We've been asked by several police bomb squads for a remotely driven bomb disposal robot with an arm and a claw, and I'd like us to build it. It has to drive up to a suspect package outdoors or inside a building, show the operator what's going on, and pick the thing up off the ground or deal with it on the spot. It must pass an 800 mm doorway, climb 35° stairs, and do at least 2.5 km/h on the flat. The van's ramp is good for 350 kg.

The arm should lift 30 kg at least 1.3 m beyond the robot's own front end, and 75 kg close in. Streets are narrow, so it also has to hold 30 kg out to the side: 1.2 m from its centre on level ground, and 1 m on a 10° cross slope. The claw must get round something 250 mm wide. Customers bring their own tools, so give them four separately switched 24 V, 2 A outputs on the arm that stay dead until someone arms them. If the radio, the power or any single line fails, the robot stops and keeps hold of its load. It should also run on a cable when radio is jammed. It works in rain and has to last three hours on a charge. One person must be able to swap the energy store at the roadside, lifting no more than 20 kg at a time.

We'll make about 40 a year. Price it for the middle of the market: these are police budgets, but nobody buys the cheapest one. We're a plate-work and machining shop, so there's no money for moulds or press dies, and a few fitters with hand tools put it all together.

The designer's answer:

## What the doorway does to a long arm

The 800 mm door fixes the width, and the width fixes how much can hang over the side. I use a 550 mm track with 175 mm tyres, about 727 mm over the treads. The load cases are:

- 30 kg stretched out ahead, and 75 kg under the wrist
- 30 kg over the side, level and on a 10° slope
- a 35° stair
- a 3 kN blow on one wheel

I aim at 275 kg. Adding up the pieces gives about 300 kg, so I size the drives with 300.

## Layout

| Choice | Taken | Alternative | Why it loses |
|---|---|---|---|
| Running gear | six unsteered wheels, axles 550 mm apart | four wheels on the same 1,100 mm | at the top of a 35° flight the landing's edge would stand 53 mm above the belly line |
| End axles | rock ±15°, lockable | rigid | rocking lets one wheel stand 550 × sin 15° = 142 mm above its partner |
| Base | welded steel | aluminium | every 10 kg taken from the base costs 10 × 275 / 1,109 = 2.5 kg of tipping load at 1.38 m |
| Shoulder and elbow | hydraulic cylinders | electric spindles | a spindle does not yield to a blow; the cylinders' valves relieve at 65 bar |
| Wrist | electric actuator | a fourth cylinder | its hoses would have to cross the elbow |

## Staying upright sideways

The base is about 200 kg. Its righting moment about the tyres' centre line is 200.3 × 0.275 = 55.1 kg m. Turret and arm weigh about 99.5 kg, centred 362 mm out. With 30 kg at 1.384 m they take 99.5 × 0.087 + 30 × 1.109 = 41.9 kg m, or 76%.

The controller stops any move that leaves under a fifth of the righting moment. It reads cylinder strokes and pressures, turret angle and an inclinometer. I estimate that this allows 1.4 m on the level and 1.15 m on a 10° slope.

With both end axles free, only the middle wheels would hold the hull upright, so both are locked whenever the wheels stand. Each lock holds 12 kN on at least 84 mm, or 1,000 N m; the wheel blow asks 3 × 275 = 825. On the move only the leading axle is freed.

## Arm geometry and drives

The lower arm is 660 mm, the forearm 1,266 and the wrist to the tips 648. With the lower arm 30° forward, the tips reach 330 + 1,266 + 648 = 2,244 mm from the turret axis. All three cylinder feet stand on the turret, so no hose crosses the shoulder or the elbow.

At 50 bar a 50 mm bore pushes 9.8 kN. Stretched out, the elbow's 960 N m on a 205 mm lever asks 4.7 kN. The worst pose is estimated at 9.1 kN.

| Axis | Needs | Has |
|---|---|---|
| Wheel | 300 × 9.81 × sin 35° × 0.21 / 6 = 59 N m | 66, peak 115 |
| Turret | 1,200 × sin 10° = 210 N m | 280 |
| Shoulder | 30 × 9.81 × 2.2 = 647, plus about 550 of arm | 1,400 N m |
| Elbow | 30 × 9.81 × 1.87 = 550, plus about 410 of arm | 1,100 N m |
| Wrist | 178 for the load, plus about 47 | 6 kN × 42 mm = 250 N m |
| Claw roll | 30 kg held 100 mm off axis: 29 N m | 37 |
| Camera tilt | 2.7 × 9.81 × 0.125 = 3.3 N m | 4 |
| Camera pan | mast lying level: 2.7 × 9.81 × 0.09 = 2.4 N m | 3 |

The slewing ring carries the 1,200 N m on twelve M8 screws. The worst sees 4 × 1,200 / (12 × 0.198) = 2.0 kN.

In each wheel module two 6205 bearings sit 35 mm apart. The 3 kN blow puts 3 × 67.5 / 35 = 5.8 kN on the outer one, against a static rating of 7.8. Two 8 mm dowels carry wheel torque into the hub, at 48 MPa under 115 N m.

Each leg is two 5 mm plates on a 20 mm core. The ram pin presses on the plates with 9,817 / (2 × 5 × 16) = 61 MPa, or 80 when a blow opens the valves at 65 bar. I size 5083 for the 125 MPa it keeps beside a weld.

## A claw that holds without current

A self-locking M12 spindle moves a crosshead 30 mm, and links swing the jaws to about 310 mm at the tips. The 6.5 kN on the rod gives 585 N per jaw at the load point, 44 mm behind the tips, and about 475 N at the tips themselves. Pinching 30 kg there needs friction of 294 / 950 = 0.31, so the tips are toothed. Pinching 75 kg would need 0.77, so such loads must be hooked or slung. A 250 mm box splays each jaw 31°, so bare tips push it out unless friction reaches tan 31° = 0.60. They need swivelling toothed pads that lie flat on its sides and leave a little over 250 of the 310 mm; the wrist must bear their weight. The shut jaws leave only 2 mm between their teeth, so the pads' pivots and the room for them are still to be worked out.

## Making forty a year without dies

| Pieces | Material | Process and what it asks |
|---|---|---|
| Hull, axle boxes, turret | S355; mudguards, lids, skirt and pack case S235 | laser cut, bent or rolled, welded; pivots and ring seat cut afterwards |
| Deck plate | 6061 | laser cut; ring and motor seats in one set-up |
| Welded forearm; leg plates | 5083 | laser cut, forearm sides bent and welded; pin holes reamed in line |
| Leg cores, forearm ribs | 6061 | laser cut and tapped |
| Drive pods, hubs | 6061 | turned; one pattern serves all six wheels |
| Stub axles, trunnions | 42CrMo4 | turned and plated |
| Gears | 42CrMo4 | hobbed and hardened; bore or pilot ground last |
| Ram pins | stainless 420 | turned, hardened, ground |
| Oil tank, wrist nose, camera housings | 6061 | milled |
| Wrist cheeks; claw neck; roll sleeve | 7075 | laser cut; milled; turned |
| Jaw plates, links | stainless 304 | laser cut; jaws plug-welded on spacers |
| Aprons, covers | 5052 | laser cut, bent where needed |
| Terminal wedges, socket hood | PA12 | powder sintered, no mould |
| Gaskets | EPDM, NBR, foam | laser cut |
| Boards | FR4 | placed and soldered |

Welded forks vary, so 3 mm shims on both sides of each leg at the shoulder are chosen at assembly.

Wheels, gearmotors, cylinders, pump, valves, slewing ring, bearings, slip rings, batteries, cameras and radio are bought.

## Power, cables and failure

Two 12 V, 50 Ah lead-acid batteries in series give 24 V. Over three hours they yield about four fifths, 0.8 × 1,200 = 960 Wh, and the mission asks 1,050. Lithium iron phosphate batteries that give this in the cold must replace them, with ballast for the weight lost; charger and peak current are to be worked out, as the six wheels alone may draw 6 × 17 = 102 A without end and 6 × 30 = 180 A for ten seconds. A slip ring on the turret axis passes power, bus and video. One trunk cable climbs each leg to a sealed bay in the forearm, and a small slip ring feeds the jaw motor.

One stop circuit feeds the contactor, the wheel and turret brakes and the axle locks. A watchdog relay opens it when the link is lost. Counterbalance valves in the cylinder ports hold the arm if a hose is cut. Wrist and roll have brakes, and the camera drives self-locking worms. Each accessory output is shorted by its own relay until the key is turned and the operator switches it.

## Assembly and roadside service

Wheel modules are built on the bench and bolted to hull and axle boxes. Then come the electronics tray, fuse shelf, deck, turret and power pack, legs, forearm, cylinders, wrist, mast and covers. Batteries, lids and wheels go on last. Each battery lies under a latched lid and a screwed strap. The main fuse and the fuse block lie under the front apron, which slides out forwards once the front lid and three screws are off. Contactor and drive boards are workshop jobs.

## Check against the brief

| Target | Verdict |
|---|---|
| 800 mm doorway | met, about 727 mm with the arm ahead |
| 35° stairs | 59 of 66 N m if all six wheels share the load; four alone need 89, which the drives give for ten seconds, so the time on a flight is to be worked out; climbing to be tested |
| 2.5 km/h | met by gearing: 40 rpm gives 3.2 km/h |
| 350 kg ramp | met by estimate, about 300 kg; to be weighed |
| 30 kg, 1.3 m beyond the front | load point 1.44 m beyond; the 9.1 kN worst pose is to be tested, and leaves 0.7 kN for friction and valve losses: if they take more, the pump's 50 bar must rise |
| 75 kg close in | about 1,300 N m is above the elbow's 1,100 rating, though on the 250 mm lever of this pose it asks only 5.2 kN; to be tested, hooked or slung with the claw hanging straight down |
| 30 kg to the side, 1.2 m and 1 m | estimated 1.4 and 1.15 m; to be tested |
| Pick up from the ground | met: forearm 40° down puts the wrist about 270 mm up, and the claw is 648 mm long |
| 250 mm object | missed: spanned, about 310 mm at the tips, but not held by bare tips, as each jaw then splays 31° or more; the grip is to be tested with the pads |
| Four switched outputs | 4 × 2 = 8 A of the arm's 15 A fuse; wrist and jaws together draw 5 + 6 = 11 more, so how the controller shares the current is to be worked out |
| Operator's view | five cameras: front, rear, elbow, wrist and mast; the console is still to be designed |
| Stop and hold on failure; cable driving | provided; to be tested |
| Rain | sealed and gasketed; to be tested |
| Three hours | missed: 350 W × 3 h = 1,050 of 1,200 Wh nominal, and lead-acid gives about 960 at this rate and less in the cold; to be tested with lithium |
| Battery lift under 20 kg | met, 15.5 kg each; lithium weighs less |
| No moulds or dies | met: our pieces are cut, bent, welded, machined or sintered |
| Fitters with hand tools | enough for screws, pins, dowels and circlips; bearings, bushes and clinch nuts need a press or a draw bolt |
| Middle price | not costed; bought parts must be quoted and shop hours counted before a price is named |

These weak spots stay open:

- Long side reach rests on the controller, and a base lighter than estimated shortens it. Its limit is set from the weighed robot before release, and it halts arm, turret and wheels when a sensor fails or the outer cylinders disagree, and then lets the operator only draw the load in and drive back.
- Turning on the spot asks an estimated 83 N m of the middle wheels, above their continuous rating, so it must be brief: the drives allow ten seconds, and a full turn at 40 rpm takes 2π × 0.275 / 0.88 = 2.
- The wrist has only a tenth in hand, 25 N m, and each kilogram of jaw pads takes 9.81 × 0.65 = 6 of it. Pads that need more call for a stronger actuator.
- The camera mast passes the right cylinder by an estimated 6 mm, to be checked on the first robot; if they touch, the mast's foot must be cut back further.

Not yet in the model that follows, and each holding up its release:

- jaw pads
- lithium batteries and ballast
- operator's console and tether cable

design.py (build123d, millimetres) builds the pieces and their assembly, and ends with product, the parts list, where each made piece names the folder of its shop programs. Its other words: bodies: what moves as one, the first standing still; joins: how the copies of a body hold; joints: a tree, each at 0 in the pose drawn; stops: copies that meet at the end of a range; loops: pins that close a linkage; couples: gears, screws, belts and cables; rolls: how it runs on the floor; order: each copy with the way it comes from, and how far; show: about six seconds of the product at work; along: threaded on before the wire is fixed; yearly: how many are made in a year; spec: the ratings, loads, sizes and flows of such a product; drives: what moves each axis; tools: tool points with their payload; harnesses: wires and cables with their ends, holds and runs, cut to length; tolerances: datums, sizes and fits that matter, by piece. Part 1 of 6:

FILE: design.py
"""Six-wheeled bomb disposal robot: rocking end axles, turret, hydraulic two-link arm, wrist, claw and camera mast.

Pieces are drawn in the frame of their link (X forward, Y left, Z up); round pieces stand on their own Z axis.
"""

from collections import defaultdict
from functools import cache, wraps
from math import acos, atan2, cos, degrees, hypot, pi, radians, sin, tan

from build123d import *


FORWARD, BACK, LEFT, RIGHT, UP, DOWN = (1, 0, 0), (-1, 0, 0), (0, 1, 0), (0, -1, 0), (0, 0, 1), (0, 0, -1)
SIDES = {1: "left", -1: "right"}
CENTRE = [(0, 0)]


def circle_of(count, d, start=0, centre=(0, 0)):
    turns = [radians(start + 360 * k / count) for k in range(count)]
    return [(centre[0] + d / 2 * cos(a), centre[1] + d / 2 * sin(a)) for a in turns]


def grid(us, vs):
    return [(u, v) for u in us for v in vs]


def both(u):
    return (u, -u)


def mirrored(half):
    """Completes half an outline about its first axis."""
    return [*half, *[(p[0], -p[1], *p[2:]) for p in reversed(half)]]


# ---------------------------------------------------------------- Axes and pose
WHEELBASE, TRACK, TYRE_R, TYRE_W = 550, 550, 210, 175
ROCK_Z, ROCK_RANGE = 30, 15  # rocking pivot above the axle
SHOULDER_Z, LOWER_ARM = 527, 660
WRIST_AT = (1266, -25)  # from the elbow
FOOT_AT = (166, 25)  # cylinder feet, from the shoulder
NOSE_AT = (102, 616)  # outer rods on the lower arm
HORN_AT = (251, -10)  # middle rod on the forearm
ACTUATOR_AT = (843, 1)  # wrist actuator on the forearm
CRANK_AT = (-50, 60)  # its rod on the wrist
LEAN, DROOP, WRIST_TILT, HEAD_TILT = 5, 14, 53, 17  # degrees

# ---------------------------------------------------------------- Hull
HULL_HALF, HULL_END, SIDE_T, WALL_T, FLOOR_T = 140, 460, 5, 10, 2.5
HULL_IN = HULL_HALF - SIDE_T
DECK_GAP, FOAM_T, SEAL = 0.5, 3, 2  # beside what is lowered into the welded hull; foam gaskets, free and squeezed
DECK_SIDE = HULL_IN - DECK_GAP
THIN_GASKET, THIN_SEAL = 1, 0.8  # rubber gaskets, free and squeezed
DECK_Z, DECK_T, DECK_HALF, GUARD_Z, GUARD_OUT = 452, 15, 150, 465, 310
GUARD_TIP = (258, 335)
BAY_X, FRONT_SILL, REAR_SILL, LID_SLOPE = 232, 412, 383, 15
NOSE_SILL = FRONT_SILL - (HULL_END - BAY_X) * tan(radians(LID_SLOPE))
FRONT_FLOOR, REAR_FLOOR, KEEL = 185, 165, 110
KEEL_LINE = [(-200, REAR_FLOOR), (-100, KEEL), (100, KEEL), (270, FRONT_FLOOR)]
FLOOR_LINE = [(WALL_T - HULL_END, REAR_FLOOR), *KEEL_LINE, (HULL_END - WALL_T, FRONT_FLOOR)]
GUARD_LINE = [GUARD_TIP, (DECK_HALF, GUARD_Z), (-DECK_HALF, GUARD_Z), (-GUARD_TIP[0], GUARD_TIP[1])]
APRON_START, APRON_T, GUARD_T = 112, 2, 2
APRON_GAP, APRON_RIM, LID_RIM, NOSE_RIM_X = 4, 18, 10, 216.5  # rain runs off sideways between apron and lid
RIM_SCREWS = grid([-11.5], (-120, 0, 120))
APRON_SCREWS = grid([138], both(124))  # of the rear apron
APRON_HOOK = 8  # the front apron covers the fuses; it tucks under a hook of each side, and so comes off wherever the turret stands
# Charging asks 6.7 cm2 of vent high and as much low (EN 62485-2); one in each side gives 9 cm2 at both levels
VENTS, VENT_D, VENT_BORE = [(0, 402), (-120, 170)], 32, 24
STOP_AT, CHARGE_AT = (58, -24), (-55, 100)  # on the front lid, outside the turret's sweep; on the rear apron, beside the camera's cheek
TETHER_AT = (-100, 362)  # on the rear wall, so that the tether trails clear of the turret
DECK_SCREWS = grid((-100, -50, 0, 50, 100), [DECK_Z - DECK_T / 2])
TRUNNION_SCREWS = circle_of(6, 68)
LOCK_X, LOCK_FOOT, LOCK_EYE = 491, (125, 326), (-35, 336)  # a rock lock's plane, and its pins on the axle box and on the hull
LOCK_PIN_D, LOCK_FORK, LOCK_ROD, LOCK_PISTON = 12, 16, 110, 12
LID_LENGTH, LID_T, LID_SKIRT = 232, 2, 16
LID_LINE = [(-HULL_HALF - 2, -LID_SKIRT), (-HULL_HALF - 2, 0), (HULL_HALF + 2, 0), (HULL_HALF + 2, -LID_SKIRT)]
HANDLE_X, HANDLE_Y, HANDLE_SPAN = 92, 112, 112
LATCH_X, LATCH_SCREWS = 100, grid([0], (-70, -112))
LID_GLAND, KEEPER_T = (22, 22), 3
FRONT_CAMERA_AT, REAR_CAMERA_AT = (486, 409), (430, 450)
REAR_PIVOT, REAR_PIVOT_SCREWS, REAR_ARM_T = (250, 448), grid(both(6), both(6)), 5

# Inside the hull
BATTERY, BATTERY_X, BATTERY_POST = (165, 197, 170), 330, (-64, 78)
STRAP_T, STRAP_W, STRAP_SCREWS = 1.5, 40, grid([0], both(118))
BED_LINE = [(-BATTERY[0] / 2 - 3, 20), (-BATTERY[0] / 2 - 3, -STRAP_T), (BATTERY[0] / 2 + 3, -STRAP_T), (BATTERY[0] / 2 + 3, 20)]
PAD_T, STRAP_HALF = 12, BATTERY[1] / 2 + 0.5
STRAP_HIGH = BATTERY[2] + PAD_T * 2 / 3
STRAP_LINE = [(-130, 0), (-STRAP_HALF, 0), (-STRAP_HALF, STRAP_HIGH), (STRAP_HALF, STRAP_HIGH), (STRAP_HALF, 0), (130, 0)]
TRAY_Z, TRAY_T, TRAY_HALF = 278, 3, 212
TRAY_LINE = [(DECK_SIDE, TRAY_Z - 30), (DECK_SIDE, TRAY_Z), (-DECK_SIDE, TRAY_Z), (-DECK_SIDE, TRAY_Z - 30)]
TRAY_SCREWS = grid(both(190), [TRAY_Z - 21])
DRIVE_BOARD, ARM_BOARD, CONTROL_BOARD, BOARD_T, STANDOFF = (184, 90), (160, 90), (130, 80), 1.6, 10
DRIVE_BOARD_SCREWS, ARM_BOARD_SCREWS, CONTROL_BOARD_SCREWS = [grid((5 - x / 2, 0, x / 2 - 5), both(y / 2 - 5)) for x, y in (DRIVE_BOARD, ARM_BOARD, CONTROL_BOARD)]
HULL_DRIVE_BOARDS, BRIDGE_ROW = [Pos(x, 0) * Rot(0, 0, 90) for x in both(165)], 19
HULL_CONTROL_BOARD = Pos(-74, 0) * Rot(0, 0, 90)
TIE_MOUNT_HIGH = 4
BUS_SCREWS, CONTACTOR_SCREWS, FUSE_BLOCK_SCREWS, MAIN_FUSE_SCREWS = [grid(both(x), [0]) for x in (88, 45, 69, 43)]
TRAY_UNITS = {"Negative bus": (BUS_SCREWS, Pos(0, 100)), "Contactor": (CONTACTOR_SCREWS, Pos(-66, -96))}
FUSE_X, FUSE_Z = 181, 366  # the fuses stand on a shelf in the opening under the front apron
FUSE_SHELF_LINE = [(y, z + FUSE_Z - TRAY_Z) for y, z in TRAY_LINE]
FUSE_SHELF_SCREWS = grid((FUSE_X - 19, FUSE_X + 19), [FUSE_Z - 21])
FUSE_UNITS = {"Main fuse": (MAIN_FUSE_SCREWS, Pos(FUSE_X, -76) * Rot(0, 0, 90)), "Fuse block": (FUSE_BLOCK_SCREWS, Pos(FUSE_X, 50) * Rot(0, 0, 90))}

# ---------------------------------------------------------------- End axles and wheels
BOX_BACK, BOX_FRONT, BOX_TOP, BOX_WAIST, BOX_BOTTOM = -77, 74, 93, -42, -74
PAN_LINE = [(BOX_BACK + 2, BOX_WAIST - 2), (-45, BOX_BOTTOM), (42, BOX_BOTTOM), (BOX_FRONT - 2, BOX_WAIST - 2)]
PAN_T, COVER_T, COVER_HALF = 2.5, 4, 119
COVER_SCREWS = grid((-61, 0, 61), (72, -12)) + grid(both(104), [ROCK_Z])
BOX_GLAND, BOX_TOP_T, BOX_BACK_T = (42, 92), 4, 8
TRUNNION_D, TRUNNION_FLANGE, PIVOT_BORE, PIVOT_BOSS_D, PIVOT_LENGTH, PIVOT_FLANGE = 35, 11, 39, 56, 60, 2
TRUNNION_SHOULDER = TRUNNION_FLANGE + PIVOT_LENGTH + 2 * PIVOT_FLANGE + 0.2
# Along the wheel's axis, outward from the wall that carries it
POD_SPIGOT, POD_FLANGE, MOTOR_FACE, POD_WALL, POD_END = 108, 8, 50, 62, 121
POD_SCREW_CIRCLE, MOTOR_SCREWS = 127, circle_of(4, 84, 45)
WHEEL_BEARING, WHEEL_BEARINGS_AT, SEAL_AT = (25, 52, 15), (60, 95), 114  # 6205 on m5 and in N7 seats
BEARING_END, BEARING_GAP = WHEEL_BEARINGS_AT[1] + WHEEL_BEARING[2], WHEEL_BEARINGS_AT[1] - WHEEL_BEARINGS_AT[0] - WHEEL_BEARING[2]
AXLE_HEXAGON, MOTOR_BACK, MOTOR_LEAD = 19, -80, 36
HUB_BACK, HUB_FACE, RIM_FACE, RIM_T, HUB_END, HUB_PILOT = 122, 134, TRACK / 2 - HULL_HALF, 5, 152, 98
HUB_CIRCLE = 48
HUB_SCREWS, WHEEL_BOLTS = circle_of(5, HUB_CIRCLE), circle_of(3, 130)  # ATV wheel pattern 3 x 130
HUB_DOWEL_D, HUB_DOWEL_FIT, HUB_DOWELS = 8, 8.05, circle_of(5, HUB_CIRCLE, 36)[1::2]  # two carry the torque, with 48 MPa of shear at 115 N m
HUB_CENTRE_D, TREAD_PITCHES = 5, 22

# ---------------------------------------------------------------- Turret, from the shoulder
TURRET_TOP, TURRET_T, TURRET_R, SKIRT_T, SKIRT_DEPTH = -30, 12, 178, 2, 17
TURRET_MODULE, RING_TEETH, PINION_TEETH, PINION_WIDTH = 2.5, 68, 17, 22
PINION_BORE, PINION_KEYWAY = 19, (6, 12.3)  # DIN 6885
PINION_X = TURRET_MODULE * (RING_TEETH - PINION_TEETH) / 2
OUTER_RING_SCREWS, INNER_RING_SCREWS = circle_of(12, 244, 15), circle_of(12, 198, 15)
TURRET_MOTOR_SCREWS, SLIP_RING_SCREWS = circle_of(4, 62, 45, (PINION_X, 0)), circle_of(3, 56, 60)
RACE_D, DECK_SEAT, TURRET_SEAT = 220, 2, 1  # the pilots of the slewing ring, and the depths of its milled seats
CHEEK_T, CHEEKS_Y, LUG_Y = 10, (140, 190), 25
FORK_SHIM = 3  # each side of a leg or a ram's foot, chosen at assembly: it takes up 1 of rolled plate and 2 of the weldments
CASE_T, CASE_TOP, CASE_FRONT = 2, 81, -42
CASE_LINE = [(CASE_FRONT, 112), (-168, 112), (-230, 60), (-230, -60), (-168, -112), (CASE_FRONT, -112)]
PACK_LID_T, FILLER_AT, PACK_PLATE_SCREWS = 3, (-168, 0), grid(both(44), (-8, 29, 66))
# Power pack
TANK_FACE, TANK_WALL, GASKET_T, PUMP_Z, VALVE_Z, PORT_X, OIL_BAR = -112, 20, 3, 5, 62, -63, 50
TANK_TOP = CASE_TOP - 0.8 * GASKET_T  # the lid stops on the case with the gasket squeezed a fifth
TANK_OUTLINE, ROOM_FRONT = mirrored([(TANK_FACE, 108), (-166, 108), (-226, 58)]), TANK_FACE - TANK_WALL
# 1.4 litres, of which the three rods draw 0.29 (21 mm of level); a baffle stands between return and suction
TANK_ROOM = [*mirrored([(ROOM_FRONT, 98, 14), (-162, 98, 14), (-216, 53, 14)]), (ROOM_FRONT, -25, 14), (-186, -25, 2), (-186, -19, 2), (ROOM_FRONT, -19, 14)]
TANK_FEET = mirrored([(-164, 103), (-221, 33)])
TANK_LID_SCREWS = mirrored([(-122, 26), (-122, 76), (-122, 103), (-143, 103), (-164, 103), (-183, 87), (-202, 71), (-221, 55), (-221, 33), (-221, 11)])
GALLERY_X, GALLERY_Y, SUCTION_Y, PUMP_PLUG_Y = -124, 50, -64, 76
PUMP_PORT_Z = PUMP_Z + 16
GALLERY_D, GALLERY_ENDS = 7, {-GALLERY_Y: PUMP_PORT_Z - 4, GALLERY_Y: PUMP_Z - 5}  # pressure and return
PUMP_SCREWS, VALVE_SCREWS = grid((-88, -39), (PUMP_Z - 24, PUMP_Z + 24)), grid(both(40), (VALVE_Z - 10, VALVE_Z + 10))
VALVE_PORTS = (50, 30, 10, -10, -30, -50)

# ---------------------------------------------------------------- Cylinders and lower arm
CYLINDER_SQUARE, EYE_D, ROD_D, ROD_LENGTH = 65, 16, 20, 400
KEEPER_D, KEEPER_R, PIN_PLAY = 3, 11.5, 0.6  # a dowel keeps each ram pin from turning; room for paint
PIN_SHIM, FOOT_EYE = 1.5, 33.4  # rings under a ram pin's circlip take up what the plates vary
CAP_SPAN, HEAD_SPAN, GLAND_END = (26, 58), (354, 384), 409
CAP_PORT, HEAD_PORT, HOSE_TIE_Z = (0, 42, 42), (0, 42, 348), 150
GUARD_SCREWS = grid(both(10), [369])
LEG_Y, LEG_CORE, LEG_T = 165, 20, 5
LEG_HALF = LEG_CORE / 2 + LEG_T
PIVOT_D, BUSH_D, LINED_D, BUSH_FLANGE, CAP_D, CAP_T = 25, 30, 28, 1.5, 58, 10
CAP_SCREWS, GREASE_WAY = circle_of(5, 44)[1:], 6  # the grease nipple has the fifth place
LEG_BACK = [(-8, 690, 28), (-40, 660, 22), (-12, 620, 20), (-14, 590, 30), (-28, 552), (-34, 520, 3), (-48, 548, 4), (-57, 534, 6), (-50, 425, 200),
            (-33, 280, 300), (-25, 160, 300), (-32, 55, 60), (-27, -27, 26)]
LEG_FRONT = [(25, -27, 26), (56, 80, 60), (59, 158, 300), (52, 300, 300), (52, 396, 300), (58, 517, 40)]
LEG_NOSE = [(68, 550, 22), (112, 562, 14), (124, 634, 18), (33, 690, 30)]
CORE_NOSE = [(70, 584, 30), (74, 660, 6), (33, 690, 30)]
CORE_WINDOWS = [[(-2, 60, 8), (28, 60, 8), (32, 160), (28, 300, 8), (-6, 300, 8), (1, 160)],
                [(-8, 340, 8), (26, 340, 8), (36, 540, 8), (0, 540, 8), (-10, 460)]]
LEG_SCREWS = [(-18, 75), (-15, 118), (-13, 160), (-15, 200), (-18, 241), (-21, 282), (-25, 320), (-25, 363), (-25, 396), (-22, 505), (-15, 549), (-1, 587), (6, 615),
              (45, 118), (46, 159), (45, 200), (43, 243), (41, 282), (40, 320), (40, 361), (40, 399), (42, 433), (44, 468), (46, 506), (51, 543), (57, 584),
              (60, 616), (58, 650), (37, 660)]
CATCH_SCREWS, CATCH_KNOB = [(-23, 436), (-23, 472)], (-33, 454)
BRACE_T, BRACE_LINE, BRACE_SLOTS = 4, [(-66, 376), (-14, 340), (28, 340), (28, 292)], (-90, -30, 30, 90)
TRUNK_CLIPS = [(-13, 160), (-21, 282), (-25, 396)]

# ---------------------------------------------------------------- Forearm, from the elbow
FORE_T, FORE_BACK, FORE_BOTTOM, FORE_HIGH, FORE_TOP, TOP_END = 4, -64, -42, 119, 84, 1205
ROOT_HALF, WAIST_HALF, TIP_HALF = 146, 105, 72
TIP_IN, RIB_GAP = TIP_HALF - FORE_T, 0.25  # a side, for the paint on what goes into the welded beam
FORE_LINE = [(1298, TIP_HALF), (550, TIP_HALF), (430, WAIST_HALF), (234, WAIST_HALF), (60, ROOT_HALF), (FORE_BACK, ROOT_HALF)]
FORE_OUTLINE = [(FORE_BACK, FORE_BOTTOM, 30), (FORE_BACK, 33, 20), (42, FORE_HIGH), (400, FORE_HIGH), (512, 101, 60), (578, FORE_TOP, 60), (TOP_END, FORE_TOP),
                (1297, -8, 30), (1297, -56, 30), (1246, -56, 30), (1232, FORE_BOTTOM, 10), (1173, FORE_BOTTOM, 200), (1056, -58, 8), (1050, -88, 18),
                (1010, -88, 18), (1004, -68, 8), (900, -40, 200), (793, -56, 10), (780, -86, 16), (700, -94, 200), (620, -72, 150), (557, FORE_BOTTOM, 40)]
LASHING_EYES = [(764, -68), (1031, -67)]
FORE_SHEET, CORNER_END = 3, 54
FORE_FLOOR_END, FORE_FLOOR_TIP = 764, 5  # the floor closes the beam against twist up to the first rib
FORE_FLOOR_LINE = [(FORE_BACK + 2, 28), (FORE_BACK + 2, -20), (-40, FORE_BOTTOM), (FORE_FLOOR_END, FORE_BOTTOM)]
DOUBLER_T, DOUBLER_START, WELD_LAND, BOSS_HOLE = 10, 1166, 5, 44.3
RIB_T, RIBS_X, RIB_SCREWS_Z = 12, (777, 1154), (52, 11)
WIDE_RIB_X, WIDE_RIB_SCREWS_Z = 286, (83, 32)
PANEL_X, PANEL_SCREWS_Z, PANEL_GLANDS = 386, (92, 108), grid((-56, -20, 20, 56), [102])
TIES_AT = [(571, -25), (702, -26)]
BAY_RIM_T, BAY_RIM_SCREWS = 6, mirrored([(64, 134), (172, 108)])
FORE_COVER_SCREWS = grid([FORE_BACK + 7], (-120, -45, 45, 120)) + grid((WIDE_RIB_X, PANEL_X), both(78)) + BAY_RIM_SCREWS
BAY_DRAINS = mirrored([(-53, 132), (274, 94)])  # in its lowest corners, whether the forearm droops or rises
SOCKET_HOOD_SCREWS, SOCKET_HOOD_FOOT = grid([328], both(50)), 4
SHELF_Z, SHELF_T, HORN_T, HORN_FORK, SET_SCREW_Y = 24, 2, 8, 22, 120
TRUNK_GLANDS, CABLE_SEAL_T, CABLE_SEAL_Z = grid([36], both(126)), 6, 84
CABLE_WAYS = {"accessory 1": (66, 5), "accessory 2": (56, 5), "roll": (40, 5), "actuator": (22, 6), "key": (4, 3), "mast": (-14, 5), "camera": (-27, 4),
              "jaws": (-40, 6), "accessory 3": (-56, 5), "accessory 4": (-66, 5)}  # place and size
ARM_DRIVE_BOARD, ARM_CONTROL_BOARD = Pos(212, 0) * Rot(0, 0, -90), Pos(112, 0) * Rot(0, 0, 90)
RADIO_AT, RADIO_SCREWS = (12, 30), grid([0], both(56))
ANTENNA_AT, PUCK_AT, ANTENNA_STUD = (-34, 0), (80, 0), 9
PUCK_PLATE_SCREWS = grid((22, 138), both(62))
RAIL_SCREWS = grid((635, 692), [0])
TERMINAL_X, TERMINAL_Z, TERMINAL_PLATE_T, TERMINAL_SCREWS = 503, 32, 2, grid([-22], (-14, 0, 14))
TOOL_SCREWS = [(-46, -10), (216, -25), (449, -25)]  # blank the holes for tool holders
ELBOW_CAMERA_Z, ELBOW_CAMERA_SCREWS = 50, grid(both(50), [50])

# ---------------------------------------------------------------- Mast, camera head and cameras
MAST_X, MAST_SECTION, MAST_WALL, MAST_SPAN, BRACKET_T = 400, (40, 50), 3, (-30, 254), 40
MAST_MITRE = 24  # its foot is cut back to pass the right cylinder when the forearm is lowered
MAST_Y, PAN_OFFSET = -(WAIST_HALF + BRACKET_T + MAST_SECTION[1] / 2), 20
BRACKET_SCREWS, MAST_SCREWS = grid(both(21), (-18, 62)), grid([0], (-4, 48))
MAST_HOLES, MAST_CLAMP_T = grid([0], (110, 160, 210)), 5
PAN_FLOOR, PAN_TOP, PAN_OUT, PAN_PLATE_T = 6, 36, 38, 4  # above the mast
PAN_OUTLINE = [(-62, -46, 14), (50, -46, 14), (50, 46, 14), (-62, 46, 14)]
PAN_HOUSING_SCREWS, PAN_DRIVE_SCREWS, PAN_PLATE_SCREWS = grid((-52, 41), both(37)), circle_of(3, 62, -90), circle_of(4, 32, 45)
PAN_LEAD = (-42, 0)
TILT_AT, TILT_SERVO_SCREWS, TILT_SCREWS = (-37, 72), grid([-37], both(40)), circle_of(3, 20)
HEAD_CAMERA_AT, HEAD_T, HEAD_SIDE_T, HEAD_COVER_T = (165, 65), 3, 6, 3  # from the tilt axis
HEAD_COVER_SCREWS = [(2, 20), (30, 43), (58, 62), (98, 63), (140, 62), (140, 35), (100, 30), (60, 21), (26, 0)]
CAMERA_HALF, CAMERA_TOP, BEZEL_T, CAMERA_LENGTH, GLASS_D = 62, 30, 16, 112, 30
CAMERA_SECTION = [(50, CAMERA_TOP), (CAMERA_HALF, 21), (CAMERA_HALF, 1), (52, -9), (32, -9, 9), (32, -30, 4)]
CAMERA_EYES, CAMERA_VENT = [(0, 0), (41, 11), (-41, 11)], (24, 7)
STEM_D, STEM_END, STEM_GROOVE = 14, CAMERA_LENGTH + 5, (17, 3)  # the groove squeezes an O-ring 14 x 2 by a quarter
CAMERA_SCREWS, BEZEL_SCREWS = grid((-60, -98), [11]), [(20, 24), (-20, 24), (24, -22), (-24, -22)]
HOOD_T, HOOD_CLAMP_T, HOOD_SCREWS = 1.5, 12, grid((-82, -102), [0])
HOOD_LINE = [(-70, 4), (-34, CAMERA_TOP), (34, CAMERA_TOP), (70, 4)]

# ---------------------------------------------------------------- Wrist and claw, from the wrist axis
WRIST_HALF, WRIST_HIGH, WRIST_CHEEK_T, WRIST_COVER_T = 88, 58, 10, 2
WRIST_ROOM, WRIST_TOP = WRIST_HALF - 6, WRIST_HIGH + SEAL + WRIST_COVER_T
BOSS_START, BOSS_FACE, PIN_LOCK_Y, PIN_SEAT = 64, WRIST_HALF - BUSH_FLANGE - 0.3, 79, 3  # the bushes' flanges are the only thrust faces
CHEEK_HOLES = [(-88, 0), (185, 0)]  # for a tool holder
REAR_BULKHEAD, MID_BULKHEAD, NOSE_STEP, NOSE_END = (36, 52), (134, 143), 205, 275
WRIST_SCREWS_X = (sum(REAR_BULKHEAD) / 2, 156)
WRIST_CHEEK_SCREWS, WRIST_COVER_SCREWS = grid(WRIST_SCREWS_X, both(49)), grid(WRIST_SCREWS_X, both(40))
CHEEK_DOWEL_D, CHEEK_DOWELS = 8, grid(WRIST_SCREWS_X[:1], both(35))  # they carry the crank's moment into the cheeks
NOSE_COVER_SCREWS = grid([194], (-64, -32, 0, 32, 64))
HORN_SCREWS = [(-20, 102), (8, 102)]
NOSE_SCREWS, NOSE_WAYS = grid(both(56), both(36)), [(72, 26), (-72, -26)]
WEDGE_SCREWS, WEDGE_FACE = grid([250], both(46)), [(215, 96), (NOSE_END, 58)]
NOSE_HALF, NOSE_TERMINALS, NOSE_WAY_Z = 50, grid([222], both(32)), 32
WRIST_CAMERA_AT, CRADLE_T = (186, 150), 3
CRADLE_LINE = [(CAMERA_HALF, 172), (CAMERA_HALF, WRIST_TOP + CRADLE_T), (-CAMERA_HALF, WRIST_TOP + CRADLE_T), (-CAMERA_HALF, 172)]
WRIST_CLIP, MOTOR_GLANDS, ACCESSORY_GLANDS, MOTOR_RECESS = (-32, 36), grid(both(54), [0]), [(31, 8), (-31, -8)], 7
ROLL_MODULE, ROLL_TEETH, ROLL_PINION_TEETH, ROLL_GEAR_X, ROLL_GEAR_WIDTH = 1.5, 57, 19, 146, 12
ROLL_PINION_Y = ROLL_MODULE * (ROLL_TEETH + ROLL_PINION_TEETH) / 2
ROLL_MOTOR_SCREWS, CLAW_RING_SCREWS = circle_of(4, 35, 45, (ROLL_PINION_Y, 0)), circle_of(3, 35, 60)
ROLL_BEARING, ROLL_SEAT_D, ROLL_BEARINGS_X, SLEEVE_START = (55, 80, 13), 79.99, (161, 259), 158  # 71911 in M6 seats
GEAR_ROOM_D, SLEEVE_FLOOR, GEAR_DOWEL_D, GEAR_DOWELS = 92, SLEEVE_START + 9, 5, circle_of(3, 37, 30)
ROLL_PINION_BORE, ROLL_GEAR_PILOT = 12, ROLL_BEARING[0] + 0.08
ROLL_SHIM_T = 0.5  # chosen at assembly to preload the bearings
ROLL_GEAR_SCREWS, JAW_MOTOR_SCREWS, NECK_SCREWS = circle_of(6, 34), circle_of(4, 52, 45), circle_of(6, 76, 30)
RING_X, NECK_X, NECK_END, NECK_D = 277, 295, 375, 88
PUSH_ROD_D, PUSH_ROD_START, CROSSHEAD_X, JAW_STROKE = 22, 317, 385, 30
JAW_MOTOR_SPAN, NECK_BORE, COLLAR_END = (180, 313), 30, PUSH_ROD_START + 6  # the push rod's collar ends the opening stroke
CROSS_PIN_D, CROSS_PIN_X = 4, CROSSHEAD_X + 9  # keeps the spindle from unscrewing the push rod
LINK_AT, JAW_AT, KNUCKLE_AT, CLAW_TIP = (360, 58), (412, 22), (464, 55), 648
JAW_GAP, JAW_T, LINK_T, JAW_PIN_D = 27, 8, 6, 8
JAW_HALF = JAW_GAP / 2 + JAW_T
JAW_TEETH = [(CLAW_TIP - 2 * k, 1 + 1.5 * (k % 2)) for k in range(25)]  # they bite into what the tips pinch
JAW_OUTLINE = [(399, 9, 8), (399, 34, 10), (446, 64, 30), (486, 75, 30), (524, 85, 60), (584, 79, 70), (CLAW_TIP, 14, 6), *JAW_TEETH, (597, 16, 4),
               (582, 44, 40), (548, 55, 40), (513, 45, 40), (496, 18, 6), (494, 1), (479, 1), (470, 11, 4), (460, 2), (430, 4)]
JAW_SPACERS = [(505, 61), (560, 67), (612, 31)]

# ---------------------------------------------------------------- Materials and the list of pieces
# Hull, axle boxes and turret are welded steel, and the arm is welded aluminium: the weight lies low between the wheels, and little of it swings out.
PLATE_STEEL, SHEET_STEEL = "structural steel S355", "mild steel S235"
WELDED_ALUMINIUM, ALUMINIUM, HARD_ALUMINIUM, SHEET_ALUMINIUM = "aluminium 5083", "aluminium 6061-T6", "aluminium 7075-T6", "aluminium 5052-H32"
STAINLESS, HARD_STAINLESS, ALLOY_STEEL, BRONZE = "stainless steel 304", "stainless steel 420", "alloy steel 42CrMo4", "phosphor bronze"
BLACK, BRIGHT, PLATED = "#1f2024 paint", "aluminium", "nickel"
PITCH = {3: 0.5, 4: 0.7, 5: 0.8, 6: 1, 8: 1.25, 10: 1.5, 12: 1.75, 16: 2}

pieces, threads_drawn = {}, []


def listed(name, entry):
    """Enters a piece in the list, builds it once, and notes the threads that its features give it."""
    pieces[name] = entry

    def decorate(function):
        @cache
        @wraps(function)
        def build():
            threads_drawn.clear()
            part = function()
            if threads_drawn:
                entry["threads"] = list(threads_drawn)
            return part

        build.name = name
        return build

    return decorate


def made(name, material, finish, **more):
    return listed(name, {"folder": name.lower().replace(" ", "_"), "material": material, "finish": finish, **more})


def bought(name, catalogue, material, finish, grams, **more):
    return listed(name, {"bought": catalogue, "material": material, "finish": finish, "grams": grams, **more})


# ---------------------------------------------------------------- Features
# A feature runs along "x" (sketched in y, z), "y" (in x, z), "z" (in x, y) or the normal of a given plane.
THROUGH = 1500


def normal(axis):
    return axis.z_dir if isinstance(axis, Plane) else Vector({"x": FORWARD, "y": LEFT, "z": UP}[axis])


def plane(axis, at):
    base = axis if isinstance(axis, Plane) else {"x": Plane.YZ, "y": Plane.XZ, "z": Plane.XY}[axis]
    return Plane(base.origin + normal(axis) * at, base.x_dir, base.z_dir)


def point(axis, centre, at):
    return plane(axis, at).from_local_coords(centre)


def aim(at, way, x_dir=None):
    """The place at a point whose Z axis looks the given way."""
    return Plane(at, x_dir or (LEFT if abs(Vector(way).normalized().X) > 0.99 else Vector(LEFT).cross(Vector(way)) if abs(Vector(way).Y) < 1e-6 else
                               Vector(UP).cross(Vector(way))), way).location


def outline(points, on):
    """A closed sketch through the points; a third number rounds that corner."""
    with BuildSketch(on) as sketch:
        Polygon(*[p[:2] for p in points], align=None)
        for p in points:
            if len(p) > 2 and p[2]:
                fillet(sketch.vertices().sort_by_distance((*p[:2], 0))[0], p[2])
    return sketch.sketch


def circles(centres, d, on):
    with BuildSketch(on) as sketch:
        with Locations(*centres):
            Circle(d / 2)
    return sketch.sketch


def rectangle(u0, u1, v0, v1, r=0):
    return [(u0, v0, r), (u1, v0, r), (u1, v1, r), (u0, v1, r)]


def symmetric(half):
    """Completes half an outline about its second axis."""
    return [*half, *[(-p[0], *p[1:]) for p in reversed(half)]]


def hexagon(across_flats, centre=(0, 0)):
    return circle_of(6, across_flats / cos(pi / 6), 0, centre)


def shifted(points, by):
    """Points of a pattern, moved by an offset or to a place."""
    place = by if isinstance(by, Location) else Pos(*by)
    return [tuple((place * Pos(*p)).position)[:2] for p in points]


def beside(line, t):
    """The line that runs t to the left of the given one."""
    ways = [atan2(b[1] - a[1], b[0] - a[0]) for a, b in zip(line, line[1:])]
    pairs = zip([ways[0], *ways], [*ways, ways[-1]])
    return [(p[0] - t * (sin(a) + sin(b)) / (1 + cos(b - a)), p[1] + t * (cos(a) + cos(b)) / (1 + cos(b - a))) for p, (a, b) in zip(line, pairs)]


def bend_radius(t):
    return t if t < 2.5 else 1.5 * t


def bent(line, t):
    """The section of a sheet, t thick, that lies to the left of the line and is bent at its corners."""
    r, other = bend_radius(t), beside(line, t)
    lefts = [(b[0] - a[0]) * (c[1] - b[1]) > (b[1] - a[1]) * (c[0] - b[0]) for a, b, c in zip(line, line[1:], line[2:])]
    near = [(*p, r + t * left) for p, left in zip(line[1:], lefts)]
    far = [(*p, r + t * (not left)) for p, left in zip(other[1:], lefts)]
    return [line[0], *near, line[-1], other[-1], *far[::-1], other[0]]


def pad(axis, points, start, end, mode=Mode.ADD):
    extrude(outline(points, plane(axis, min(start, end))), abs(end - start), dir=normal(axis), mode=mode)


def pocket(axis, points, start=-THROUGH, end=THROUGH):
    pad(axis, points, start, end, Mode.SUBTRACT)


def trim(axis, points):
    pad(axis, points, -THROUGH, THROUGH, Mode.INTERSECT)


def boss(axis, centres, d, start, end, mode=Mode.ADD):
    extrude(circles(centres, d, plane(axis, min(start, end))), abs(end - start), dir=normal(axis), mode=mode)


def drill(axis, centres, d, start=-THROUGH, end=THROUGH):
    boss(axis, centres, d, start, end, Mode.SUBTRACT)


def drill_blind(axis, centres, d, mouth, end):
    """Holes that end in the point of a twist drill."""
    drill(axis, centres, d, mouth, end)
    with Locations(*[aim(point(axis, c, end), normal(axis) * (end - mouth)) for c in centres]):
        Cone(d / 2, 0, 0.3 * d, align=(Align.CENTER, Align.CENTER, Align.MIN), mode=Mode.SUBTRACT)


def thread(axis, centres, d, start, end, pitch=None, male=False):
    threads_drawn.extend({"male": male, "d": d, "pitch": pitch or PITCH[d], "from": tuple(point(axis, c, start)),
                          "to": tuple(point(axis, c, end))} for c in centres)


def tap(axis, centres, d, mouth, end, blind=False, pitch=None):
    """Tapped holes; a blind one is drilled three pitches deeper than its thread."""
    pitch = pitch or PITCH[d]
    drill(axis, centres, d, mouth, end)
    if blind:
        drill(axis, centres, d - pitch, mouth, end + 3 * pitch * (1 if end > mouth else -1))
    thread(axis, centres, d, mouth, end, pitch)


def tap_edges(axis, centres, d, half, depth):
    """Blind tapped holes in two opposite faces."""
    for side in SIDES:
        tap(axis, centres, d, side * half, side * (half - depth), blind=True)


def countersink(axis, centres, d, face, back):
    """Clearance holes for ISO 10642 screws, from face to back."""
    drill(axis, centres, CLEARANCE[d], face, back)
    with Locations(*[aim(point(axis, c, face), normal(axis) * (back - face)) for c in centres]):
        Cone(1.12 * d, 0.5 * d, 0.62 * d, align=(Align.CENTER, Align.CENTER, Align.MIN), mode=Mode.SUBTRACT)


def turned(profile, mode=Mode.ADD):
    """Revolves an outline of (radius, z) about Z."""
    revolve(outline(profile, Plane.XZ), Axis.Z, mode=mode)


def ring(bore, outside, start, end, edge=0):
    """A plain or chamfered ring about Z."""
    r, big = bore / 2, outside / 2
    rim = [(big - edge, start), (big, start + edge), (big, end - edge), (big - edge, end)] if edge else [(big, start), (big, end)]
    turned([(r, start), *rim, (r, end)])


def gear(module, teeth, on, backlash=0.1, addendum=1.0, dedendum=1.25):
    """The outline of a 20 degree involute gear with a tooth on +X."""
    pitch = module * teeth / 2
    base, tip, root = pitch * cos(radians(20)), pitch + addendum * module, pitch - dedendum * module
    involute = lambda r: tan(acos(min(base / r, 1))) - acos(min(base / r, 1))
    half = lambda r: (pi * module / 2 - backlash) / (2 * pitch) + involute(pitch) - involute(r)
    at = lambda k, side, r: (r * cos(2 * pi * k / teeth + side * half(r)), r * sin(2 * pi * k / teeth + side * half(r)))
    low = max(base, root)
    with BuildSketch(on) as sketch:
        with BuildLine():
            for k in range(teeth):
                for side in SIDES:
                    ThreePointArc(at(k, side, low), at(k, side, (low + tip) / 2), at(k, side, tip))
                    if root < base:
                        Line(at(k, side, root), at(k, side, low))
                Line(at(k, -1, tip), at(k, 1, tip))
                Line(at(k, 1, root), at(k + 1, -1, root))
        make_face()
    return sketch.sketch


def keyway(width, reach):
    return rectangle(0, reach, -width / 2, width / 2)


def leaning(start, end):
    """The place at start, in x and z, whose Z axis points at end."""
    return Pos(start[0], 0, start[1]) * Rot(0, degrees(atan2(end[0] - start[0], end[1] - start[1])), 0)


def side_view(place, at=(0, 0)):
    """Where a point, given in x and z of a place, lies in x and z of the frame that holds the place."""
    p = (place * Pos(at[0], 0, at[1])).position
    return (p.X, p.Z)


def at_side(at, y=0):
    return (at[0], y, at[1])


# ---------------------------------------------------------------- Frames of the links
CLINCH_HOLE = {4: 5.4, 5: 6.4}
CLEARANCE = {3: 3.4, 4: 4.5, 5: 5.5, 6: 6.6, 8: 9, 10: 11}
ABOUT_TURN = Rot(0, 0, 180)
HULL = Rot(0, 0, -90)
TURRET = HULL * Pos(0, 0, SHOULDER_Z)
LOWER_ON_TURRET = Rot(0, -LEAN, 0)
FORE_ON_TURRET = LOWER_ON_TURRET * Pos(0, 0, LOWER_ARM) * Rot(0, LEAN + DROOP, 0)
WRIST_ON_FORE = Pos(*at_side(WRIST_AT)) * Rot(0, WRIST_TILT, 0)
LOWER, FORE = TURRET * LOWER_ON_TURRET, TURRET * FORE_ON_TURRET
WRIST = FORE * WRIST_ON_FORE
PAN = FORE * Pos(MAST_X, MAST_Y - PAN_OFFSET, MAST_SPAN[1])
HEAD = PAN * Pos(*at_side(TILT_AT)) * Rot(0, HEAD_TILT, 0)
FRONT_BAY, REAR_BAY = Pos(BAY_X, 0, FRONT_SILL) * Rot(0, LID_SLOPE, 0), ABOUT_TURN * Pos(BAY_X, 0, REAR_SILL)
FRONT_LID, REAR_LID = FRONT_BAY * Pos(0, 0, SEAL), REAR_BAY * Pos(0, 0, SEAL)


def sloping_face(a, b):
    """The face through a and b, in side view, that looks up; x runs from a to b, and is 0 at b."""
    run, fall = b[0] - a[0], a[1] - b[1]
    return Plane(at_side(b), (run, 0, -fall), (fall / run, 0, 1))


def apron_slope(sill):
    """The hull's edges under an apron."""
    return sloping_face((DECK_HALF, DECK_Z), (BAY_X, sill))


def apron_line(sill, lift=0):
    """The line of deck and slope that an apron follows."""
    return beside([(APRON_START, DECK_Z), (DECK_HALF, DECK_Z), side_view(apron_slope(sill).location, (-APRON_GAP, 0))], lift)


def lock_length(rock):
    """From pin to pin of a rock lock."""
    foot = shifted([(LOCK_FOOT[0], LOCK_FOOT[1] - TYRE_R - ROCK_Z)], Pos(0, TYRE_R + ROCK_Z) * Rot(0, 0, rock))[0]
    return hypot(foot[0] - LOCK_EYE[0], foot[1] - LOCK_EYE[1])


def pin_holes(at):
    """The holes for a ram pin and for the dowel behind it."""
    drill("y", [at], EYE_D)
    drill("y", [(at[0] - KEEPER_R, at[1])], KEEPER_D)


def upright_face(a, b, x, z, side=1):
    """The upright face through a and b, in plan, with its origin at x and z; it looks away from the middle."""
    slope = (b[1] - a[1]) / (b[0] - a[0])
    return Plane((x, side * (a[1] + slope * (x - a[0])), z), UP, (-slope, side, 0))


def terminal_face(side):
    return upright_face(FORE_LINE[2], FORE_LINE[1], TERMINAL_X, TERMINAL_Z, side)


def tool_faces(side):
    return [upright_face(FORE_LINE[k + 1], FORE_LINE[k], *at, side) for k, at in zip((4, 3, 1), TOOL_SCREWS)]


WEDGE_SEAT = upright_face(*WEDGE_FACE, 240, 0).offset(-8)


# ---------------------------------------------------------------- Hull
def pod_seat(z):
    """The opening and the tapped holes for a drive pod in a side wall."""
    drill("y", [(0, z)], POD_SPIGOT + 0.5)
    tap("y", circle_of(6, POD_SCREW_CIRCLE, 30, (0, z)), 6, *both(SIDE_T / 2))


@made("Hull side", PLATE_STEEL, BLACK)
def make_hull_side():
    root, tip, under = APRON_START - 2, APRON_START + APRON_HOOK, DECK_Z + SEAL + APRON_T
    crown = [(DECK_HALF, DECK_Z, 4), (root, DECK_Z), (root, under), (tip, under), (tip + 4, under + 3), (tip, GUARD_Z), (6 - root, GUARD_Z), (-root, DECK_Z),
             (-DECK_HALF, DECK_Z, 4)]
    with BuildPart() as side:
        pad("y", [(-HULL_END, REAR_FLOOR), *KEEL_LINE, (HULL_END, FRONT_FLOOR), (HULL_END, NOSE_SILL), (BAY_X, FRONT_SILL), *crown,
                  (-BAY_X, REAR_SILL), (-HULL_END, REAR_SILL)], *both(SIDE_T / 2))
        pod_seat(TYRE_R)
        drill("y", DECK_SCREWS, 6.6)
        drill("y", TRAY_SCREWS + FUSE_SHELF_SCREWS, 5.5)
        drill("y", VENTS, VENT_D + 0.5)
        tap("y", [side_view(lid, (LATCH_X, z)) for lid in (FRONT_LID, REAR_LID) for _, z in LATCH_SCREWS], 4, *both(SIDE_T / 2))
    return side.part


@made("Hull floor", PLATE_STEEL, BLACK)
def make_hull_floor():
    with BuildPart() as floor:
        pad("y", bent(FLOOR_LINE, FLOOR_T), *both(HULL_IN))
        for x in both(BATTERY_X):
            drill("z", shifted(STRAP_SCREWS, (x, 0)), CLINCH_HOLE[5])
        drill("z", CENTRE, 4.5)  # drain
    return floor.part


def hull_wall(bottom, top):
    pivot = (0, TYRE_R + ROCK_Z)
    pad("x", rectangle(-HULL_IN, HULL_IN, bottom, top), -WALL_T, 0)
    drill("x", [pivot], TRUNNION_D + 0.5)
    drill("x", shifted(TRUNNION_SCREWS, pivot), 9)


@made("Hull front wall", PLATE_STEEL, BLACK)
def make_hull_front_wall():
    with BuildPart() as wall:
        hull_wall(FRONT_FLOOR, int(NOSE_SILL))
    return wall.part


@made("Hull rear wall", PLATE_STEEL, BLACK)
def make_hull_rear_wall():
    with BuildPart() as wall:
        hull_wall(REAR_FLOOR, REAR_SILL)
        tap("x", [TETHER_AT], 22, 0, -WALL_T, pitch=1)
    return wall.part


LOCK_GRIP = LOCK_FORK + 2 * WALL_T


@made("Lock fork", PLATE_STEEL, BLACK)
def make_lock_fork():  # welded to the end wall
    (y, z), near, far, nose = LOCK_EYE, LOCK_X - LOCK_FORK / 2, LOCK_X + LOCK_FORK / 2, LOCK_EYE[0] + 16
    with BuildPart() as fork:
        pad("z", [(HULL_END, y - 60), (near - WALL_T - 2, y - 32, 10), (far + WALL_T, y - 30, 10), (far + WALL_T, nose, 2), (far, nose, 2), (far, y - 16, 4),
                  (near, y - 16, 4), (near, nose, 2), (near - WALL_T, nose, 2), (near - WALL_T, y - 12, 3), (HULL_END, y - 12)], z - 10, z + 10)
        drill("x", [LOCK_EYE], LOCK_PIN_D)
    return fork.part


@made("Apron rim", PLATE_STEEL, BLACK)
def make_apron_rim():  # seam-welded to the lid's rim, with which it makes a gutter
    with BuildPart() as rim:
        pad("z", rectangle(-APRON_RIM, 0, -HULL_IN, HULL_IN), -SIDE_T, 0)
        tap("z", RIM_SCREWS, 5, 0, -SIDE_T)
    return rim.part


@made("Lid rim", PLATE_STEEL, BLACK)
def make_lid_rim():
    with BuildPart() as rim:
        pad("z", rectangle(0, LID_RIM, -HULL_IN, HULL_IN), -SIDE_T, 0)
    return rim.part


@made("Deck ledge", PLATE_STEEL, BLACK)
def make_deck_ledge():  # the deck rests on it
    with BuildPart() as ledge:
        pad("y", rectangle(6 - DECK_HALF, DECK_HALF - 6, DECK_Z - DECK_T - 14, DECK_Z - DECK_T), *both(SIDE_T / 2))
    return ledge.part


@made("Mudguard", SHEET_STEEL, BLACK)
def make_mudguard():
    with BuildPart() as guard:
        pad("y", bent(GUARD_LINE, GUARD_T), HULL_HALF, GUARD_OUT)
        for end in SIDES:
            flap = sloping_face((end * DECK_HALF, GUARD_Z), (end * GUARD_TIP[0], GUARD_TIP[1]))
            corner = [(-30, 0), (0, 0, 25), (0, -30), (5, -30), (5, 5), (-30, 5)]
            pocket(flap, [(x, end * (GUARD_OUT + y), *r) for x, y, *r in corner], -GUARD_T - 1, 1)
    return guard.part

@made("Deck plate", ALUMINIUM, BLACK)
def make_deck_plate():
    with BuildPart() as deck:
        pad("z", rectangle(2 - DECK_HALF, DECK_HALF - 2, -DECK_SIDE, DECK_SIDE), DECK_Z - DECK_T, DECK_Z)
        turned(rectangle(RACE_D / 2 + 0.02, 136, DECK_Z - DECK_SEAT, DECK_Z), Mode.SUBTRACT)  # cut in one set-up with the motor's seat
        drill("z", CENTRE, 45)
        drill("z", [(PINION_X, 0)], 40)
        drill("z", OUTER_RING_SCREWS, 9)
        countersink("z", TURRET_MOTOR_SCREWS, 6, DECK_Z, DECK_Z - DECK_T)
        tap("z", SLIP_RING_SCREWS, 4, DECK_Z, DECK_Z - 9, blind=True)
        tap("z", shifted(APRON_SCREWS, ABOUT_TURN), 5, DECK_Z, DECK_Z - DECK_T)
        tap_edges("y", DECK_SCREWS, 6, DECK_SIDE, 12)
    return deck.part


@made("Deck shim", STAINLESS, "stainless steel")
def make_deck_shim():  # chosen to suit the welded hull, and bedded in sealant
    with BuildPart() as shim:
        pad("y", rectangle(2 - DECK_HALF, DECK_HALF - 2, DECK_Z - DECK_T, DECK_Z), *both(DECK_GAP / 2))
        drill("y", DECK_SCREWS, 7)
    return shim.part


def apron(sill, lift, t, hole):
    """A sheet that lies over deck and slope, with the holes for its screws."""
    pad("y", bent(apron_line(sill, lift), t), *both(HULL_HALF))
    drill("z", CENTRE, 272)
    if sill == REAR_SILL:
        drill("z", APRON_SCREWS, hole)
    drill(apron_slope(sill), RIM_SCREWS, hole, -1, 6)


@made("Front apron", SHEET_ALUMINIUM, BLACK)
def make_front_apron():
    with BuildPart() as sheet:
        apron(FRONT_SILL, SEAL, APRON_T, 5.5)
    return sheet.part


@made("Rear apron", SHEET_ALUMINIUM, BLACK)
def make_rear_apron():
    with BuildPart() as sheet:
        apron(REAR_SILL, SEAL, APRON_T, 5.5)
        drill(apron_slope(REAR_SILL), [CHARGE_AT], 22.5, -1, 6)
    return sheet.part


def apron_gasket(sill):
    start, top = APRON_SCREWS[0][0] + 9, -hypot(BAY_X - DECK_HALF, DECK_Z - sill)
    with BuildPart() as gasket:
        apron(sill, 0, FOAM_T, 9.2)
        pocket("z", rectangle(start, DECK_HALF + 20, 2 - HULL_IN, HULL_IN - 2))
        pocket(apron_slope(sill), rectangle(top + 10, -APRON_RIM - 2, 2 - HULL_IN, HULL_IN - 2), -1, 6)
    return gasket.part


@made("Front apron gasket", "foam", "black rubber")
def make_front_apron_gasket():  # closed-cell EPDM, as all the foam
    return apron_gasket(FRONT_SILL)


@made("Rear apron gasket", "foam", "black rubber")
def make_rear_apron_gasket():
    return apron_gasket(REAR_SILL)


def battery_lid():
    pad("x", bent(LID_LINE, LID_T), 0, LID_LENGTH)
    drill("z", HANDLE_SCREWS, 5.5)
    drill("z", [LID_GLAND], 12.3)


@made("Front battery lid", SHEET_STEEL, BLACK)
def make_front_battery_lid():
    with BuildPart() as lid:
        battery_lid()
        drill("z", [STOP_AT], 22.5)
    return lid.part


@made("Battery lid", SHEET_STEEL, BLACK)
def make_battery_lid():
    with BuildPart() as lid:
        battery_lid()
    return lid.part


@made("Lid gasket", "foam", "black rubber")
def make_lid_gasket():
    with BuildPart() as gasket:
        pad("z", rectangle(1, NOSE_RIM_X + LID_RIM, -HULL_HALF, HULL_HALF, 2), -FOAM_T, 0)
        pocket("z", rectangle(LID_RIM, NOSE_RIM_X, 2 - HULL_IN, HULL_IN - 2, 3))
    return gasket.part


@made("Latch keeper", SHEET_STEEL, BLACK)
def make_latch_keeper():
    with BuildPart() as keeper:
        pad("z", rectangle(-12, 12, -3, 3), 0, KEEPER_T)
    return keeper.part


HANDLE_SCREWS = grid((HANDLE_X - HANDLE_SPAN / 2, HANDLE_X + HANDLE_SPAN / 2), both(HANDLE_Y))


@made("Front camera cheek", SHEET_STEEL, BLACK)
def make_front_camera_cheek():
    x, z = FRONT_CAMERA_AT
    with BuildPart() as cheek:
        pad("y", [side_view(FRONT_LID, (70, LID_T)), side_view(FRONT_LID, (206, LID_T)), (x - 44, z - 12, 8), (x - 44, z + 24, 8),
                  (x - 150, z + 24, 12)], *both(HEAD_T / 2))
        drill("y", shifted(CAMERA_SCREWS, FRONT_CAMERA_AT), 5.5)
    return cheek.part


@made("Rear camera cheek", SHEET_STEEL, BLACK)
def make_rear_camera_cheek():
    (x, z), foot = REAR_PIVOT, REAR_SILL + SEAL + LID_T
    with BuildPart() as cheek:
        pad("y", [(BAY_X + 2, foot), (x + 24, foot), (x + 16, z - 34, 20), (x + 27, z - 18, 20), (x + 27, z + 27, 26), (x - 27, z + 27, 26), (x - 27, z - 30, 20)],
            *both(HEAD_T / 2))
        drill("y", shifted(REAR_PIVOT_SCREWS, REAR_PIVOT), 4.5)
    return cheek.part


@made("Rear camera arm", SHEET_STEEL, BLACK)
def make_rear_camera_arm():
    (x, z), (end, level) = REAR_PIVOT, REAR_CAMERA_AT
    with BuildPart() as arm:
        pad("y", [(x - 16, z - 16, 8), (x + 30, z - 16, 20), (x + 50, level - 4, 20), (end - 44, level - 4, 8), (end - 44, level + 26, 8), (x - 16, level + 28, 4)],
            *both(REAR_ARM_T / 2))
        drill("y", shifted(CAMERA_SCREWS, REAR_CAMERA_AT), 5.5)
        tap("y", shifted(REAR_PIVOT_SCREWS, REAR_PIVOT), 4, *both(REAR_ARM_T / 2))
    return arm.part


@made("Battery bed", STAINLESS, "stainless steel")
def make_battery_bed():
    with BuildPart() as bed:
        pad("y", bent(BED_LINE, STRAP_T), *both(130))
        for x, side in grid(both(BATTERY[0] / 2), SIDES):
            pocket("z", rectangle(x - 16, x + 16, side * 70, side * 140, 4))
        drill("z", STRAP_SCREWS, 6)
    return bed.part


@made("Battery pad", "foam", "black rubber")
def make_battery_pad():  # squeezed a third by the strap, so that it holds a battery 2 mm higher or lower
    with BuildPart() as cushion:
        pad("z", rectangle(*both(STRAP_W / 2), -92, 92), 0, PAD_T)
    return cushion.part


@made("Battery strap", STAINLESS, "stainless steel")
def make_battery_strap():
    with BuildPart() as strap:
        pad("x", bent(STRAP_LINE, STRAP_T), *both(STRAP_W / 2))
        drill("z", STRAP_SCREWS, 6)
    return strap.part


def unit_screws(units):
    return [p for pattern, at in units.values() for p in shifted(pattern, at)]


@made("Electronics tray", SHEET_ALUMINIUM, BRIGHT)
def make_electronics_tray():
    with BuildPart() as tray:
        pad("x", bent(TRAY_LINE, TRAY_T), *both(TRAY_HALF))
        pocket("z", rectangle(-24, 24, -56, 56, 12))
        for side in SIDES:
            pocket("z", rectangle(-150, 150, side * (HULL_IN - 11), side * HULL_HALF, 4))
        drill("y", TRAY_SCREWS, CLINCH_HOLE[5])
        drill("z", [p for at in HULL_DRIVE_BOARDS for p in shifted(DRIVE_BOARD_SCREWS, at)] + shifted(CONTROL_BOARD_SCREWS, HULL_CONTROL_BOARD), 4.2)
        drill("z", unit_screws(TRAY_UNITS), CLINCH_HOLE[4])
    return tray.part


@made("Fuse shelf", SHEET_ALUMINIUM, BRIGHT)
def make_fuse_shelf():
    with BuildPart() as shelf:
        pad("x", bent(FUSE_SHELF_LINE, TRAY_T), 2 * FUSE_X - TRAY_HALF, TRAY_HALF)
        drill("y", FUSE_SHELF_SCREWS, CLINCH_HOLE[5])
        drill("z", unit_screws(FUSE_UNITS), CLINCH_HOLE[4])
    return shelf.part


# ---------------------------------------------------------------- End axles
@made("Axle end plate", PLATE_STEEL, BLACK)
def make_axle_end_plate():
    with BuildPart() as plate:
        pad("y", [(BOX_BACK, BOX_TOP), (BOX_BACK, BOX_WAIST), *PAN_LINE[1:3], (BOX_FRONT, BOX_WAIST), (BOX_FRONT, BOX_TOP)], *both(SIDE_T / 2))
        pod_seat(0)
    return plate.part


@made("Axle back plate", PLATE_STEEL, BLACK)
def make_axle_back_plate():
    with BuildPart() as plate:
        pad("x", rectangle(-HULL_IN, HULL_IN, BOX_WAIST, BOX_TOP), BOX_BACK, BOX_BACK + BOX_BACK_T)
        drill("x", [(0, ROCK_Z)], PIVOT_BOSS_D + 0.3)
    return plate.part


BOX_OPENING = rectangle(-92, 92, ROCK_Z - 32, ROCK_Z + 32, 12)
COVER_OUTLINE = rectangle(-COVER_HALF, COVER_HALF, 2 * ROCK_Z - BOX_TOP, BOX_TOP, 5)


@made("Axle front plate", PLATE_STEEL, BLACK)
def make_axle_front_plate():
    with BuildPart() as plate:
        pad("x", rectangle(-HULL_IN, HULL_IN, BOX_WAIST, BOX_TOP), BOX_FRONT - SIDE_T, BOX_FRONT)
        pocket("x", BOX_OPENING)
        tap("x", COVER_SCREWS, 5, BOX_FRONT, BOX_FRONT - SIDE_T)
    return plate.part


@made("Axle top plate", PLATE_STEEL, BLACK)
def make_axle_top_plate():
    with BuildPart() as plate:
        pad("z", rectangle(BOX_BACK + BOX_BACK_T, BOX_FRONT - SIDE_T, -HULL_IN, HULL_IN), BOX_TOP - BOX_TOP_T, BOX_TOP)
        tap("z", [BOX_GLAND], 12, BOX_TOP - BOX_TOP_T, BOX_TOP, pitch=1.5)
    return plate.part


@made("Lock lug", PLATE_STEEL, BLACK)
def make_lock_lug():
    (y, z), base = LOCK_FOOT, TYRE_R + BOX_TOP
    with BuildPart() as lug:
        pad("x", [(y - 32, base), (HULL_HALF, base), (HULL_HALF, z + 15, 14), (y - 15, z + 15, 14), (y - 15, base + 2, 6), (y - 32, base + 2)], *both(WALL_T / 2))
        drill("x", [LOCK_FOOT], LOCK_PIN_D)
    return lug.part


@made("Axle pan", PLATE_STEEL, BLACK)
def make_axle_pan():
    with BuildPart() as pan:
        pad("y", bent(PAN_LINE, PAN_T), *both(HULL_IN))
        drill("z", CENTRE, 4.5)  # drain
    return pan.part


@made("Axle cover", SHEET_ALUMINIUM, BLACK)
def make_axle_cover():
    with BuildPart() as cover:
        pad("x", COVER_OUTLINE, BOX_FRONT + THIN_SEAL, BOX_FRONT + THIN_SEAL + COVER_T)
        drill("x", COVER_SCREWS, 5.5)
    return cover.part


@made("Axle gasket", "rubber EPDM", "black rubber")
def make_axle_gasket():
    with BuildPart() as gasket:
        pad("x", COVER_OUTLINE, BOX_FRONT, BOX_FRONT + THIN_GASKET)
        pocket("x", BOX_OPENING)
        drill("x", COVER_SCREWS, 5.5)
    return gasket.part


@made("Pivot boss", PLATE_STEEL, BLACK)
def make_pivot_boss():
    with BuildPart() as sleeve:
        ring(PIVOT_BORE, PIVOT_BOSS_D, 0, PIVOT_LENGTH, 0.5)
    return sleeve.part


def flanged_bush(bore, seat, length, flange_d, flange_t):
    """Pressed into its seat with 0.07 of interference, which closes the bore to size; z = 0 is under the flange."""
    r, big = bore / 2 + 0.025, seat / 2 + 0.035
    with BuildPart() as bush:
        turned([(r + 0.5, -flange_t), (flange_d / 2, -flange_t), (flange_d / 2, 0), (big, 0), (big, length - 1), (big - 0.4, length), (r + 0.5, length),
                (r, length - 0.5), (r, 0.5 - flange_t)])
    return bush.part


@bought("Pivot bush", "PTFE-lined flanged bush ISO 3547 35 x 39 x 26, bronze backed", BRONZE, "bronze", 58)
def make_pivot_bush():
    return flanged_bush(TRUNNION_D, PIVOT_BORE, 24, 47, PIVOT_FLANGE)
